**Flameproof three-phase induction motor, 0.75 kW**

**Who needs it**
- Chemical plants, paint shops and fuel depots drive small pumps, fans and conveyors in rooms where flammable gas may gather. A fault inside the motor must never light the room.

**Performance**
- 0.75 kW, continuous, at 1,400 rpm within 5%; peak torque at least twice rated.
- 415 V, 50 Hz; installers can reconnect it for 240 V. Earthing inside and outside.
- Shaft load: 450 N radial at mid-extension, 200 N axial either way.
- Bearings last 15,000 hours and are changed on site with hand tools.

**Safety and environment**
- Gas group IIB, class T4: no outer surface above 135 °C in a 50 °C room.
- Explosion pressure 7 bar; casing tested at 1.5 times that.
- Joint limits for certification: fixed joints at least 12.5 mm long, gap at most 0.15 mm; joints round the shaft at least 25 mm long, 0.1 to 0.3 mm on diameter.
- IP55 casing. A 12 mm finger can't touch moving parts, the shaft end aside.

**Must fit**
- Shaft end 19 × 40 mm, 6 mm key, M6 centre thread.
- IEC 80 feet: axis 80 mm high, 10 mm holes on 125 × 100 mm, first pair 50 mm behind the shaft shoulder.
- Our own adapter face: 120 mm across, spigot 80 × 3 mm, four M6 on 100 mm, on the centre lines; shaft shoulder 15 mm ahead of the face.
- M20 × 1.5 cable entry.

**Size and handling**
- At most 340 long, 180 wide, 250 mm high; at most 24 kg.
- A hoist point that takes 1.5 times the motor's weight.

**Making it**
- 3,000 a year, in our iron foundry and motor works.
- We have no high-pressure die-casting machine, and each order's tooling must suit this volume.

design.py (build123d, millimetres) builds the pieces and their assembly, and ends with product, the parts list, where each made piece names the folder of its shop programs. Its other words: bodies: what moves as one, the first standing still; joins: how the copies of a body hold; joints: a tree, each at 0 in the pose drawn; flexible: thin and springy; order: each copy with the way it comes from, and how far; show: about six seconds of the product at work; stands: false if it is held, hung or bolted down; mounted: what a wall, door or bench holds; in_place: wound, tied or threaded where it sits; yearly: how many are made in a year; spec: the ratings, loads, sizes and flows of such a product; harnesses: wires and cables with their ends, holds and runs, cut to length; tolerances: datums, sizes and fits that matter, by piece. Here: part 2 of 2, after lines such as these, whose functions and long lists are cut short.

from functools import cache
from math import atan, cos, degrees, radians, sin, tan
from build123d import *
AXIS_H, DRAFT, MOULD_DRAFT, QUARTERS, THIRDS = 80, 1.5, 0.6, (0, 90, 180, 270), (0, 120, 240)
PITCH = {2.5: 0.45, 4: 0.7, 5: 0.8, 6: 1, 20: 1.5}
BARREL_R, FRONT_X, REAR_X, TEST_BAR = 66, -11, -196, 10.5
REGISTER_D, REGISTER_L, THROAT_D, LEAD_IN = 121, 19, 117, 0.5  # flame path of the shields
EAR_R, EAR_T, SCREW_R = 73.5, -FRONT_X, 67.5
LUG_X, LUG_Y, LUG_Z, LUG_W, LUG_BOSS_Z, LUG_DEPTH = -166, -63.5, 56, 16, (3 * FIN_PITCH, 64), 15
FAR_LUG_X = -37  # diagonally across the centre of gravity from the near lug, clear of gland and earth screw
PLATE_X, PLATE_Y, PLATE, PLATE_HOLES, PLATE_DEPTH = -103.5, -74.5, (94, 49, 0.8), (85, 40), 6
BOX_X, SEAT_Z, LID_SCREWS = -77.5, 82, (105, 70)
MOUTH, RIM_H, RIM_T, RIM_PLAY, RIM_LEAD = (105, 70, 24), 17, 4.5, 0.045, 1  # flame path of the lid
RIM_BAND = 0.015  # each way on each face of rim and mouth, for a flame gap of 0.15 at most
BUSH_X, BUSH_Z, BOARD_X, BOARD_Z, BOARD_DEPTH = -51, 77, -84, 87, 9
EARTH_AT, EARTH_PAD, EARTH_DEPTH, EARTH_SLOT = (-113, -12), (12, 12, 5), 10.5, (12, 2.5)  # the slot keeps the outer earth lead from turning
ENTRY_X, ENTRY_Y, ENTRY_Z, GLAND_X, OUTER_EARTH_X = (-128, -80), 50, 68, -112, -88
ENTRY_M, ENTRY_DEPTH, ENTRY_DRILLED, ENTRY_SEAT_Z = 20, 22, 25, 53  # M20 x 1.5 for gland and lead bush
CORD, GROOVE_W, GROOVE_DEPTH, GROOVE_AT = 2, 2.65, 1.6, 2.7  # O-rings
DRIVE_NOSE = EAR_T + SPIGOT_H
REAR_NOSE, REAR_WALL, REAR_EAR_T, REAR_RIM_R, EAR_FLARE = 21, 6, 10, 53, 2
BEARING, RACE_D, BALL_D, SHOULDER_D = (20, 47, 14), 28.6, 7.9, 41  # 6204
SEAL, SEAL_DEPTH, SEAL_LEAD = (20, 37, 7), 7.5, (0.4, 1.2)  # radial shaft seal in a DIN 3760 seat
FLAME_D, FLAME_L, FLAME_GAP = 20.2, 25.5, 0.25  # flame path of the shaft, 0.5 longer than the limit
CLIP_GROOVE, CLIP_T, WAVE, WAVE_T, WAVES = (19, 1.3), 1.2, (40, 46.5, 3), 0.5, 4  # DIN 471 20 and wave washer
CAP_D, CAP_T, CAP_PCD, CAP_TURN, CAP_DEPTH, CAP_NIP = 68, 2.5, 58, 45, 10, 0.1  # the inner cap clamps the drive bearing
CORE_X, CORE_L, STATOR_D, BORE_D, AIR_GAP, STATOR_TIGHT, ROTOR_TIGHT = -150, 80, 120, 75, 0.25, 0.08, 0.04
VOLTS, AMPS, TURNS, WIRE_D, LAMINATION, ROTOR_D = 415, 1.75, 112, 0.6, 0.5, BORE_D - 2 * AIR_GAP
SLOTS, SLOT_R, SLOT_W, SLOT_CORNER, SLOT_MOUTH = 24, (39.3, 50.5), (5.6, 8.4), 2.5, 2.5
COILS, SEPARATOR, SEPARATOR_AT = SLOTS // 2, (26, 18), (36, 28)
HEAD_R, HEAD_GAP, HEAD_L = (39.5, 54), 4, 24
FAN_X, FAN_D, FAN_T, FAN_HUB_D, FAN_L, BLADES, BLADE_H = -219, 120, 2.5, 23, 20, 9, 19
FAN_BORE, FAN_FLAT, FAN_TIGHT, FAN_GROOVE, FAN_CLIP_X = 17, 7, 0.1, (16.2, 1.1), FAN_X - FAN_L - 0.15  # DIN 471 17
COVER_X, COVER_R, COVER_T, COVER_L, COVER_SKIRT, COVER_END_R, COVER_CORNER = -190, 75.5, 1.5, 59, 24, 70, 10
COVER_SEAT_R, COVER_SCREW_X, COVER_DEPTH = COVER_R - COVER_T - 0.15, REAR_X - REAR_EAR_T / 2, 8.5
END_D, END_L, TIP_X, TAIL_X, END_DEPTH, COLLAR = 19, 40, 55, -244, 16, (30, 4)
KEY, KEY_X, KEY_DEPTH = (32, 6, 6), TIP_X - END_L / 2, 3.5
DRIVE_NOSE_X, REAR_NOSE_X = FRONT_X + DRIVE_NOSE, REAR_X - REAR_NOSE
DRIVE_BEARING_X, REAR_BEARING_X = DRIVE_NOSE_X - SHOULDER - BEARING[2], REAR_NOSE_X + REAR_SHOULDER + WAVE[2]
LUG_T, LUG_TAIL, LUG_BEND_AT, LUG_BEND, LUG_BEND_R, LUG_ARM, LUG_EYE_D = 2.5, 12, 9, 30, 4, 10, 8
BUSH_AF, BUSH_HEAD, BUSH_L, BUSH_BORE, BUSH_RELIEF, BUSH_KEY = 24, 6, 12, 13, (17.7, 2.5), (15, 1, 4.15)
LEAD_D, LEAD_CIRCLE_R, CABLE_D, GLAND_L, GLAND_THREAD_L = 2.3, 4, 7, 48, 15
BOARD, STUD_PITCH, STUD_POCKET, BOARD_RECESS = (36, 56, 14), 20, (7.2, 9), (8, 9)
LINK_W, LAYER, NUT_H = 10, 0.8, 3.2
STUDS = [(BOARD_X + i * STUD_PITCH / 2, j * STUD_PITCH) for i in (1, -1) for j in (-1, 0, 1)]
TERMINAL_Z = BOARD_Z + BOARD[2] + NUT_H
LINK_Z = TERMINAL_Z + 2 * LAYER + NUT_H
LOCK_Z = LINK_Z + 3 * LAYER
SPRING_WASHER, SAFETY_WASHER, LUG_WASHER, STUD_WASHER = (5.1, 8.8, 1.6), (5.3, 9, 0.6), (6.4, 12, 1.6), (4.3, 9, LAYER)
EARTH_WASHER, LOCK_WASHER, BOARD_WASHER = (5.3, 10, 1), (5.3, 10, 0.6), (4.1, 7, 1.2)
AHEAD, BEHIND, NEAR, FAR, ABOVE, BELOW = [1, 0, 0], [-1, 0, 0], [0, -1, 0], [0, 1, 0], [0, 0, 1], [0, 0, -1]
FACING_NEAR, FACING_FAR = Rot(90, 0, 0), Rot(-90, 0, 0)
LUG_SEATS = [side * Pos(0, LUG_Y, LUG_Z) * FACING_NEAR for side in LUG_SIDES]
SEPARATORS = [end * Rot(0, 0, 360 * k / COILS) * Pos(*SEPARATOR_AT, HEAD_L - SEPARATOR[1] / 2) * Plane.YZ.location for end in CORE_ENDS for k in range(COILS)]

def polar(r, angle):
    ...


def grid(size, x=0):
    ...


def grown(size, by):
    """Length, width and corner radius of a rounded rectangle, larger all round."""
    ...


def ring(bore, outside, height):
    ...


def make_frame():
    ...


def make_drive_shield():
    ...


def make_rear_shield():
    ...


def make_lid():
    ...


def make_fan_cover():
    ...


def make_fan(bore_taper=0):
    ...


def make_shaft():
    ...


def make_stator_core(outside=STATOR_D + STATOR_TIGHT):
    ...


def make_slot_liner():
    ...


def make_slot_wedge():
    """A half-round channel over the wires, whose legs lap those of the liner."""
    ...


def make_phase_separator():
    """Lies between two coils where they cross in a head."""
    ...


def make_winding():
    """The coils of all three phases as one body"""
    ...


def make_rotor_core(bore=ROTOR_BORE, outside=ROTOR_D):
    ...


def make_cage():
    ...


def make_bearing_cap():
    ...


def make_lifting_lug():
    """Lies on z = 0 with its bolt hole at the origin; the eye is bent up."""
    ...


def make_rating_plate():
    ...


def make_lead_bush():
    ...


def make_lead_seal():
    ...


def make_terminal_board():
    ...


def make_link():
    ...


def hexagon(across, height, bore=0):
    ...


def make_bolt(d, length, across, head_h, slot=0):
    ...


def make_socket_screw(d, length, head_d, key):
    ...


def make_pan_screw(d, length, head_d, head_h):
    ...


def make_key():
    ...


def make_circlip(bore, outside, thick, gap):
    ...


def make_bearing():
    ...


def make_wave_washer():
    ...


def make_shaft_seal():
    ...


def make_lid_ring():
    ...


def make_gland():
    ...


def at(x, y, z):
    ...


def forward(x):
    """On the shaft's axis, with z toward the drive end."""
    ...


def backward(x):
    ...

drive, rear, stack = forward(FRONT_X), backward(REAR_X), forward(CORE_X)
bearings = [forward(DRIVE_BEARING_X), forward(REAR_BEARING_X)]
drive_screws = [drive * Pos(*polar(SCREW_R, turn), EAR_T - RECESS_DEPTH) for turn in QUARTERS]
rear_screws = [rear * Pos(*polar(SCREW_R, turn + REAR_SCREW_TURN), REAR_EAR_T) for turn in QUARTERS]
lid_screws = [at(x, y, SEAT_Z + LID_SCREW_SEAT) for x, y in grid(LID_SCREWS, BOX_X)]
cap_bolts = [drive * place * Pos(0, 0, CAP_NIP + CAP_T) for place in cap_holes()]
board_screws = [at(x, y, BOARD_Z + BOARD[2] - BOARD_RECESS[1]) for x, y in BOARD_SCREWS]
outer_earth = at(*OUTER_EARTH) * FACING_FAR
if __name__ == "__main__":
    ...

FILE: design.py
    earths = [at(*EARTH_AT, SEAT_Z + LAYER), outer_earth * Pos(0, 0, EARTH_WASHER[2])]
    lug_seats = [at(0, 0, 0) * place for place in LUG_SEATS]
    # In star the spare link lies on another one; for delta all three lie side by side, from the front studs to the rear ones.
    link_layers = [(-1, 0), (-1, 1), (1, 2)]
    washer_layers = [(2, 0), (3, 0), (4, 0), (5, 0), (2, 1), (0, 2), (3, 2), (4, 2), (5, 2)]
    stud_washers = [at(x, y, TERMINAL_Z + LAYER) for x, y in STUDS] + [at(*STUDS[k], LINK_Z + layer * LAYER) for k, layer in washer_layers]
    liner, wedge, separator, link, seal = make_slot_liner(), make_slot_wedge(), make_phase_separator(), make_link(), make_shaft_seal()
    inner_ring, outer_ring = make_bearing()
    shield_ring = Torus(REGISTER_D / 2 - GROOVE_DEPTH + CORD / 2, CORD / 2)
    drive_screw, rear_screw, lid_screw = (make_socket_screw(5, length, 8.5, 4) for length in (14, 20, 50))
    board_screw, plate_screw = make_socket_screw(4, 12, 7, 3), make_pan_screw(2.5, 5, 5, 2.1)
    cover_screw, stud, earth_screw = make_bolt(4, 8, 7, 2.8, 1.2), make_bolt(4, 25, 7, 2.8), make_pan_screw(5, 10, 9.5, 3.7)
    spring_washer, earth_washer, lock_washer = ring(*SPRING_WASHER), ring(*EARTH_WASHER), ring(*LOCK_WASHER)
    washer, board_washer, nut = ring(*STUD_WASHER), ring(*BOARD_WASHER), hexagon(7, NUT_H, 4)
    assembly = Compound(children=[
        at(0, 0, 0) * make_frame(),  # Frame-1
        drive * make_drive_shield(),  # Drive shield-1
        rear * make_rear_shield(),  # Rear shield-1
        at(BOX_X, 0, SEAT_Z) * make_lid(),  # Lid-1
        backward(COVER_X) * make_fan_cover(),  # Fan cover-1
        backward(FAN_X) * Rot(0, 0, -90) * make_fan(),  # Fan-1
        forward(0) * make_shaft(),  # Shaft-1
        stack * make_stator_core(),  # Stator core-1
        *[stack * place * liner for place in PolarLocations(0, SLOTS)],  # Slot liner
        *[stack * place * wedge for place in PolarLocations(0, SLOTS)],  # Slot wedge
        stack * make_winding(),  # Winding-1
        *[stack * place * separator for place in SEPARATORS],  # Phase separator
        stack * make_rotor_core(),  # Rotor core-1
        stack * make_cage(),  # Cage-1
        *[place * make_lifting_lug() for place in lug_seats],  # Lifting lug
        at(PLATE_X, PLATE_Y, 0) * FACING_NEAR * make_rating_plate(),  # Rating plate-1
        at(BUSH_X, 0, BUSH_Z) * make_lead_bush(),  # Lead bush-1
        at(BUSH_X, 0, BUSH_Z) * make_lead_seal(),  # Lead seal-1
        at(BOARD_X, 0, BOARD_Z) * make_terminal_board(),  # Terminal board-1
        *[at(STUDS[0][0], side * STUD_PITCH / 2, LINK_Z + layer * LAYER) * link for side, layer in link_layers],  # Link
        *[place * inner_ring for place in bearings],  # Bearing inner ring
        *[place * outer_ring for place in bearings],  # Bearing outer ring
        forward(DRIVE_BEARING_X + BEARING[2]) * make_circlip(CLIP_GROOVE[0], 24.2, CLIP_T, 3),  # Bearing circlip-1
        backward(DRIVE_BEARING_X) * make_bearing_cap(),  # Bearing cap-1
        *[place * board_washer for place in cap_bolts],  # Cap spring washer
        *[place * Pos(0, 0, BOARD_WASHER[2]) * make_bolt(4, 10, 7, 2.8) for place in cap_bolts],  # Cap bolt
        forward(REAR_BEARING_X - WAVE[2]) * make_wave_washer(),  # Wave washer-1
        backward(FAN_CLIP_X) * Rot(0, 0, -90) * make_circlip(FAN_GROOVE[0], 21, 1, 3),  # Fan circlip-1
        at(KEY_X, 0, END_D / 2 - KEY_DEPTH) * make_key(),  # Key-1
        *[place * Pos(0, 0, SEAL[2] - SEAL_DEPTH) * seal for place in (forward(DRIVE_NOSE_X), backward(REAR_NOSE_X))],  # Shaft seal
        *[place * Pos(0, 0, -GROOVE_AT - GROOVE_W / 2) * shield_ring for place in (drive, rear)],  # Shield O-ring
        at(BOX_X, 0, SEAT_Z) * make_lid_ring(),  # Lid O-ring-1
        *[place * spring_washer for place in rear_screws + lid_screws],  # Spring washer
        *[place * ring(*SAFETY_WASHER) for place in drive_screws],  # Safety washer
        *[place * Pos(0, 0, SAFETY_WASHER[2]) * drive_screw for place in drive_screws],  # Drive shield screw
        *[place * Pos(0, 0, SPRING_WASHER[2]) * rear_screw for place in rear_screws],  # Rear shield screw
        *[place * Pos(0, 0, SPRING_WASHER[2]) * lid_screw for place in lid_screws],  # Lid screw
        *[at(COVER_SCREW_X, 0, 0) * Rot(turn, 0, 0) * Pos(0, 0, COVER_R) * cover_screw for turn in THIRDS],  # Cover screw
        *[at(x, PLATE_Y - PLATE[2], z) * FACING_NEAR * plate_screw for x, z in grid(PLATE_HOLES, PLATE_X)],  # Plate screw
        *[place * Pos(0, 0, LUG_T) * ring(*LUG_WASHER) for place in lug_seats],  # Lug washer
        *[place * Pos(0, 0, LUG_T + LUG_WASHER[2]) * make_bolt(6, 16, 10, 4) for place in lug_seats],  # Lug bolt
        *[place * board_washer for place in board_screws + [at(x, y, LOCK_Z) for x, y in STUDS]],  # Board spring washer
        *[place * Pos(0, 0, BOARD_WASHER[2]) * board_screw for place in board_screws],  # Board screw
        *[at(x, y, BOARD_Z + STUD_POCKET[1]) * Rot(180, 0, 0) * stud for x, y in STUDS],  # Terminal stud
        *[at(x, y, z) * nut for z in (TERMINAL_Z - NUT_H, LINK_Z - NUT_H, LOCK_Z + BOARD_WASHER[2]) for x, y in STUDS],  # Terminal nut
        *[place * washer for place in stud_washers],  # Terminal washer
        *[place * earth_washer for place in [*earths, outer_earth]],  # Earth washer
        *[place * Pos(0, 0, EARTH_WASHER[2]) * lock_washer for place in earths],  # Earth lock washer
        *[place * Pos(0, 0, EARTH_WASHER[2] + LOCK_WASHER[2]) * earth_screw for place in earths],  # Earth screw
        at(GLAND_X, ENTRY_Y, ENTRY_Z) * FACING_FAR * make_gland(),  # Cable gland-1
    ])


def copies(name, first, last):
    return [f"{name}-{k}" for k in range(first, last + 1)]


def point(x, y, z):
    return [x, y, AXIS_H + z]


def put(names, way, travel):
    return {"put": [names] if isinstance(names, str) else names, "from": way, "travel": travel}


def slipped_in(name, k, back):
    """From the side, between two blades of the cage, and then forward into the bearing cap."""
    return {"put": [f"{name}-{k + 1}"], "path": [[-back, 0, 0], [0, *polar(EAR_R, CAP_TURN + QUARTERS[k])]]}


def flame_faces(size, x, z):
    """The limits on the four sides of the lid's flame path."""
    sides = [(i * size[0] / 2, j * size[1] / 2) for i, j in ((1, 0), (0, 1), (-1, 0), (0, -1))]
    return {"features": [{"at": [x + dx, dy, z + RIM_H / 2], "place": RIM_BAND} for dx, dy in sides]}


def flame_bore(nose):
    return {"features": [{"at": [0, 0, nose - SEAL_DEPTH - FLAME_L / 2], "d": FLAME_D, "size": "H8"}]}


def lug(stud, z, out, after):
    return {"on": f"Terminal stud-{stud + 1}", "by": "ring M4", "at": point(*STUDS[stud], z), "out": out, "row": ABOVE,
            "after": after, "fitted_in_place": True}


def lead(net, colour, turn, coil_turn, tail, stud, lug_turn, length, *way):
    """From a sleeved joint on the front of the winding, through the resin, to its stud"""
    dx, dy = polar(LEAD_CIRCLE_R, turn)
    front, r, held = CORE_X + CORE_L + HEAD_L, HEAD_R[1] - 5, BUSH_L - 1
    loop = [point(front + 10 + dx / 2, *polar(r, 90 - coil_turn / 2)), point(front + 2 + dx / 2, dy + coil_turn / 20, HEAD_R[1] + dx / 8)]
    return {"name": f"Lead {net}", "after": "@bushing",
            "ends": {"coil": {"on": "Winding-1", "by": "solder", "at": point(front, *polar(r, 90 - coil_turn)), "out": AHEAD},
                     "stud": lug(stud, TERMINAL_Z, [*polar(1, lug_turn), 0], "Board screw-1")},
            "holds": {name: {"by": "Lead seal-1", "at": point(BUSH_X + dx, dy, BUSH_Z - z), "along": ABOVE} for name, z in (("foot", held), ("resin", 0))},
            "runs": [["coil", tail, *loop, "foot", held, "resin", length, *[point(BOARD_X + x, y, TERMINAL_Z + z) for x, y, z in way], "stud"]],
            "wires": [[net, "coil.1", "stud.1", f"0.75 mm2 {colour} XLPE 155 C", AMPS]]}


def supply():
    """The installer's cable, from a starter with fuses and overload relay: three lines to the rear studs, and the earth"""
    cores = [("U1", "brown", AMPS, 85), ("V1", "black", AMPS, 71), ("W1", "grey", AMPS, 59), ("PE", "green-yellow", 0, 70)]  # the earth is the last to pull taut
    return {"name": "Supply", "after": "Cable gland-1",
            "ends": {"mains": {"by": "open", "at": point(GLAND_X, ENTRY_Y + 50, ENTRY_Z), "out": NEAR},
                     "sheath": {"by": "strip", "at": point(GLAND_X, ENTRY_Y - 12, ENTRY_Z), "along": NEAR},
                     **{net: lug(3 + k, LINK_Z + LAYER, BEHIND, "Cable gland-1") for k, (net, *_) in enumerate(cores[:3])},
                     "PE": {"on": "Earth screw-1", "after": "Earth screw-1", "by": "ring M5", "at": point(*EARTH_AT, SEAT_Z), "out": FAR, "row": ABOVE,
                            "fitted_in_place": True}},  # its lug goes on together with the screw, under the washers
            "holds": {"gland": {"by": "Cable gland-1", "at": point(GLAND_X, ENTRY_Y + 16, ENTRY_Z), "along": NEAR}},
            "runs": [["mains", 34, "gland", 28, "sheath"], *[["sheath", length, net] for net, *_, length in cores]],
            "cables": [{"kind": "4x1 cable", "d": CABLE_D, "from": "mains", "to": "sheath",
                        "cores": [[net, str(k + 1), str(k + 1), colour, amps] for k, (net, colour, amps, _) in enumerate(cores)]}],
            "wires": [[net, f"sheath.{k + 1}", f"{net}.1", f"1 mm2 {colour} 600 V", amps] for k, (net, colour, amps, _) in enumerate(cores)]}


BLUE, ENTRY_THREAD = "#3f88bd paint", {"d": ENTRY_M, "pitch": PITCH[ENTRY_M]}
product = {
    "name": "Flameproof three-phase induction motor",
    "yearly": 3000,
    "pieces": {
        "Frame": {"folder": "frame", "material": "cast iron", "finish": BLUE,
                  "threads": [{"male": False, **ENTRY_THREAD, "from": [BUSH_X, 0, BUSH_Z], "to": [BUSH_X, 0, THROAT_D / 2]}]},
        "Drive shield": {"folder": "drive_shield", "material": "cast iron", "finish": "#b5aca4 paint"},
        "Rear shield": {"folder": "rear_shield", "material": "cast iron", "finish": BLUE},
        "Lid": {"folder": "lid", "material": "cast iron", "finish": BLUE},
        "Fan cover": {"folder": "fan_cover", "material": "steel DC01", "finish": BLUE},
        "Fan": {"folder": "fan", "material": "PA6-GF30", "finish": "black plastic"},  # an antistatic grade of it
        "Shaft": {"folder": "shaft", "material": "steel C45", "finish": "steel"},
        "Stator core": {"folder": "stator_core", "material": "electrical steel M400-50A", "finish": "steel"},
        "Slot liner": {"folder": "slot_liner", "material": "aramid paper", "finish": "white plastic"},
        "Slot wedge": {"folder": "slot_wedge", "material": "aramid paper", "finish": "#d8cf9a plastic"},
        "Phase separator": {"folder": "phase_separator", "material": "aramid paper", "finish": "white plastic"},
        "Winding": {"folder": "winding", "material": "copper winding", "finish": "copper"},
        "Rotor core": {"folder": "rotor_core", "material": "electrical steel M400-50A", "finish": "steel"},
        "Cage": {"folder": "cage", "material": "aluminium A356", "finish": "aluminium"},
        "Bearing cap": {"folder": "bearing_cap", "material": "structural steel S355", "finish": "zinc steel"},
        "Lifting lug": {"folder": "lifting_lug", "material": "structural steel S355", "finish": "zinc steel"},
        "Rating plate": {"folder": "rating_plate", "material": "stainless steel 304", "finish": BLUE},
        "Lead bush": {"folder": "lead_bush", "material": "brass C360", "finish": "brass",
                      "threads": [{"male": True, **ENTRY_THREAD, "from": [0, 0, -BUSH_RELIEF[1]], "to": [0, 0, -BUSH_L]}]},
        "Lead seal": {"folder": "lead_seal", "material": "cast epoxy", "finish": "black plastic"},
        "Terminal board": {"folder": "terminal_board", "material": "BMC", "finish": "black plastic"},
        "Link": {"folder": "link", "material": "brass C260", "finish": "brass"},
        **{f"Bearing {half} ring": {"bought": "ball bearing 6204-2Z C3, 20 x 47 x 14, greased for life", "material": "bearing steel 100Cr6", "finish": "steel"}
           for half in ("inner", "outer")},
        "Cap bolt": {"bought": "ISO4017 M4x10", "finish": "zinc steel"},
        "Cap spring washer": {"bought": "spring washer DIN 7980 M4", "material": "spring steel", "finish": "zinc steel"},
        "Bearing circlip": {"bought": "circlip DIN 471 20 x 1.2", "material": "spring steel", "finish": "blackened steel"},
        "Wave washer": {"bought": "wave spring washer 40 x 46.5, four waves, 120 N at 3 high", "material": "spring steel", "finish": "blackened steel", "flexible": True},
        "Fan circlip": {"bought": "circlip DIN 471 17 x 1", "material": "spring steel", "finish": "blackened steel", "flexible": True},
        "Key": {"bought": "parallel key DIN 6885 A 6 x 6 x 32", "material": "steel C45", "finish": "steel"},
        "Shaft seal": {"bought": "radial shaft seal 20 x 37 x 7 NBR", "material": "rubber NBR", "finish": "black rubber"},
        "Shield O-ring": {"bought": "O-ring NBR, 115 bore, 2 cord", "material": "rubber NBR", "finish": "black rubber"},  # stretched 2.4% in its groove
        "Lid O-ring": {"bought": "O-ring NBR, 95 bore, 2 cord", "material": "rubber NBR", "finish": "black rubber"},
        "Spring washer": {"bought": "spring washer DIN 7980 M5", "material": "spring steel", "finish": "zinc steel"},
        "Safety washer": {"bought": "serrated conical spring lock washer M5, 5.3 x 9 x 0.6", "material": "spring steel", "finish": "zinc steel"},
        "Drive shield screw": {"bought": "ISO4762 M5x14", "finish": "zinc steel"},  # shield and lid screws are of class 8.8
        "Rear shield screw": {"bought": "ISO4762 M5x20", "finish": "zinc steel"},
        "Lid screw": {"bought": "ISO4762 M5x50", "finish": "zinc steel"},
        "Cover screw": {"bought": "slotted hexagon screw DIN 933 Sz M4 x 8 with locking patch", "material": "steel", "finish": "zinc steel",
                        "threads": [{"male": True, "d": 4, "pitch": PITCH[4], "from": [0, 0, 0], "to": [0, 0, -8]}]},
        "Plate screw": {"bought": "ISO7045 M2.5x5", "finish": "zinc steel"},  # with locking patch
        "Lug washer": {"bought": "ISO7089 M6", "finish": "zinc steel"},
        "Lug bolt": {"bought": "ISO4017 M6x16", "finish": "zinc steel"},  # class 8.8 with locking patch
        "Board spring washer": {"bought": "spring washer DIN 7980 M4", "material": "spring steel", "finish": "zinc steel"},
        "Board screw": {"bought": "ISO4762 M4x12", "finish": "zinc steel"},
        "Terminal stud": {"bought": "ISO4017 M4x25", "material": "brass", "finish": "brass"},
        "Terminal nut": {"bought": "ISO4032 M4", "material": "brass", "finish": "brass"},
        "Terminal washer": {"bought": "ISO7089 M4", "material": "brass", "finish": "brass"},
        "Earth washer": {"bought": "ISO7089 M5", "material": "brass", "finish": "nickel"},
        "Earth lock washer": {"bought": "serrated lock washer DIN 6798 A M5", "material": "phosphor bronze", "finish": "bronze"},
        "Earth screw": {"bought": "ISO7045 M5x10", "material": "brass", "finish": "brass"},
        "Cable gland": {"bought": "flameproof cable gland M20 x 1.5, IP66 with its entry seal, for cable 6 to 12", "material": "brass", "finish": "brass",
                        "threads": [{"male": True, **ENTRY_THREAD, "from": [0, 0, 0], "to": [0, 0, -GLAND_THREAD_L]}]},
    },
    "bodies": {"frame": ["Frame-1"],
               "rotor": ["Shaft-1", "Rotor core-1", "Cage-1", "Key-1", "Fan-1", "Fan circlip-1", "Bearing circlip-1", *copies("Bearing inner ring", 1, 2)]},
    "joins": [["Stator core-1", "Frame-1", "press"], ["Rotor core-1", "Shaft-1", "press"], ["Cage-1", "Rotor core-1", "overmould"],
              *[[name, "Stator core-1", "glue"] for name in copies("Slot liner", 1, SLOTS) + copies("Slot wedge", 1, SLOTS)],  # the stator's glue is its varnish
              *[["Winding-1", name, "glue"] for name in copies("Slot liner", 1, SLOTS) + copies("Phase separator", 1, 2 * COILS)],
              *[[name, "Shaft-1", "press"] for name in ["Key-1", "Fan-1", *copies("Bearing inner ring", 1, 2)]],
              ["Shaft seal-1", "Drive shield-1", "press"], ["Shaft seal-2", "Rear shield-1", "press"],
              ["Bearing circlip-1", "Shaft-1", "snap"], ["Fan circlip-1", "Shaft-1", "snap"], ["Lead seal-1", "Lead bush-1", "glue"]],
    "joints": [{"name": "shaft", "type": "hinge", "on": "frame", "moves": "rotor", "at": point(DRIVE_BEARING_X, 0, 0), "axis": AHEAD}],
    "order": [
        {"put": ["Frame-1"]},
        {"group": "stator", "steps": [
            {"put": ["Stator core-1"]}, put(copies("Slot liner", 1, SLOTS), AHEAD, 90),
            put(copies("Slot wedge", 1, SLOTS), AHEAD, 90), {"put": ["Winding-1"], "in_place": "wound"},  # the inserter draws wedges and coils in together
            put(copies("Phase separator", 1, COILS), AHEAD, 25), put(copies("Phase separator", COILS + 1, 2 * COILS), BEHIND, 25)]},
        put("@stator", BEHIND, 160),
        # The bushing is potted round its leads and tested on the bench, and screwed in with thread lock; its tails are joined through the open drive end.
        {"group": "bushing", "steps": [{"put": ["Lead bush-1"]}, {"put": ["Lead seal-1"], "in_place": "poured"}]}, put("@bushing", ABOVE, 45),
        {"group": "rotor", "steps": [
            {"put": ["Rotor core-1"]}, put("Cage-1", AHEAD, 110),
            put("Shaft-1", BEHIND, 225),  # the core is warmed to 200 C for this
            put(["Bearing inner ring-2", "Bearing outer ring-2"], BEHIND, 85),
            put("Bearing cap-1", AHEAD, 110), put(["Bearing inner ring-1", "Bearing outer ring-1"], AHEAD, 105), put("Bearing circlip-1", AHEAD, 90),
            {"group": "drive end", "steps": [{"put": ["Drive shield-1"]}, put("Shield O-ring-1", BEHIND, 45)]}, put("@drive end", AHEAD, 110),
            *[slipped_in(name, k, back) for k in range(4) for name, back in (("Cap spring washer", 1), ("Cap bolt", 10.25))]]},
        put("@rotor", AHEAD, 245), put(copies("Safety washer", 1, 4), AHEAD, 15), put(copies("Drive shield screw", 1, 4), AHEAD, 25),
        {"group": "fan end", "steps": [{"put": ["Rear shield-1"]}, put("Shield O-ring-2", AHEAD, 40), put("Wave washer-1", AHEAD, 25)]},
        put("@fan end", BEHIND, 85), put(copies("Spring washer", 1, 4), BEHIND, 15), put(copies("Rear shield screw", 1, 4), BEHIND, 25),
        put("Shaft seal-1", AHEAD, 65), put("Shaft seal-2", BEHIND, 40),  # over a fitting sleeve
        put("Fan-1", BEHIND, 30), put("Fan circlip-1", BEHIND, 10),
        put("Fan cover-1", BEHIND, 60), *[put(f"Cover screw-{k + 1}", [0, *polar(1, 90 + turn)], 12) for k, turn in enumerate(THIRDS)],
        {"group": "board", "steps": [{"put": ["Terminal board-1"]}, put(copies("Terminal stud", 1, 6), BELOW, 35), put(copies("Terminal nut", 1, 6), ABOVE, 20)]},
        put("@board", ABOVE, 25), put(copies("Board spring washer", 1, 2), ABOVE, 35), put(copies("Board screw", 1, 2), ABOVE, 45),
        put(copies("Terminal washer", 1, 6), ABOVE, 20), put(copies("Terminal nut", 7, 12), ABOVE, 20),
        put("Link-1", ABOVE, 15), put("Link-2", ABOVE, 15), put(copies("Terminal washer", 7, 10), ABOVE, 15), put("Terminal washer-11", ABOVE, 15),
        put("Link-3", ABOVE, 15), put("Cable gland-1", FAR, 25), put(copies("Terminal washer", 12, 15), ABOVE, 15),
        put(copies("Board spring washer", 3, 8), ABOVE, 15), put(copies("Terminal nut", 13, 18), ABOVE, 15),
        put("Earth washer-1", ABOVE, 20), put("Earth lock washer-1", ABOVE, 20), put("Earth screw-1", ABOVE, 30),
        put("Earth washer-3", FAR, 10), put("Earth washer-2", FAR, 10), put("Earth lock washer-2", FAR, 10), put("Earth screw-2", FAR, 15),
        put("Lid O-ring-1", ABOVE, 35), put("Lid-1", ABOVE, 40), put(copies("Spring washer", 5, 8), ABOVE, 25), put(copies("Lid screw", 1, 4), ABOVE, 70),
        put("Lifting lug-1", NEAR, 15), put("Lug washer-1", NEAR, 15), put("Lug bolt-1", NEAR, 25),
        put("Lifting lug-2", FAR, 15), put("Lug washer-2", FAR, 15), put("Lug bolt-2", FAR, 25),
        put("Rating plate-1", NEAR, 10), put(copies("Plate screw", 1, 4), NEAR, 10), put("Key-1", ABOVE, 10)],
    "harnesses": [lead("W2", "blue", 240, -30, 48, 0, 30, 39), lead("U2", "red", 180, -45, 63, 1, 0, 36), lead("V2", "yellow", 120, 30, 48, 2, -30, 39),
                  lead("U1", "red", 300, -60, 70, 3, -40, 74, (10, -30, 0), (28, -22, -5)), lead("V1", "yellow", 0, 60, 70, 4, 40, 68, (10, 10, 1), (28, 7, 1)),
                  lead("W1", "blue", 60, 45, 56, 5, 40, 74, (10, 30, 0), (28, 22, -5)), supply()],
    "tolerances": {"Lid": flame_faces(MOUTH, 0, 0), "Frame": flame_faces(grown(MOUTH, -RIM_PLAY), BOX_X, SEAT_Z),
                   "Drive shield": flame_bore(DRIVE_NOSE), "Rear shield": flame_bore(REAR_NOSE)},
    "show": [{"move": {"shaft": 180}, "seconds": 1.5}, {"move": {"shaft": 1800}, "seconds": 4.5, "steady": True}],
    "spec": {"volts": VOLTS, "watts": 750, "ip": 55, "size": [304, 160, 222], "grams": 21000,  # watts at the shaft; it draws about 1000, class IE1
             "mates": [["Frame-1", "IEC 80 feet"], ["Shaft-1", "keyed shaft 19"], ["Drive shield-1", "PCD 100"],
                       ["Drive shield-1", "housing seat 6204"], ["Shaft-1", "shaft seat 6204"]],
             "loads": [{"joint": "shaft", "newton_metres": 13}, {"on": "Shaft-1", "newtons": 500, "way": BELOW, "at": point(KEY_X, 0, 0)},
                       *[{"on": f"Lifting lug-{k}", "newtons": 164, "way": [side * 65, side * 72, 284],  # along the legs of the sling
                          "at": point(x, side * (LUG_Y - 7), LUG_Z + LUG_BEND_AT + LUG_ARM)} for k, x, side in ((1, LUG_X, 1), (2, FAR_LUG_X, -1))],
                       {"in": "Frame-1", "bar": TEST_BAR}, {"in": "Lid-1", "bar": TEST_BAR}]},
    "stands": False, "mounted": ["Frame-1"],
}
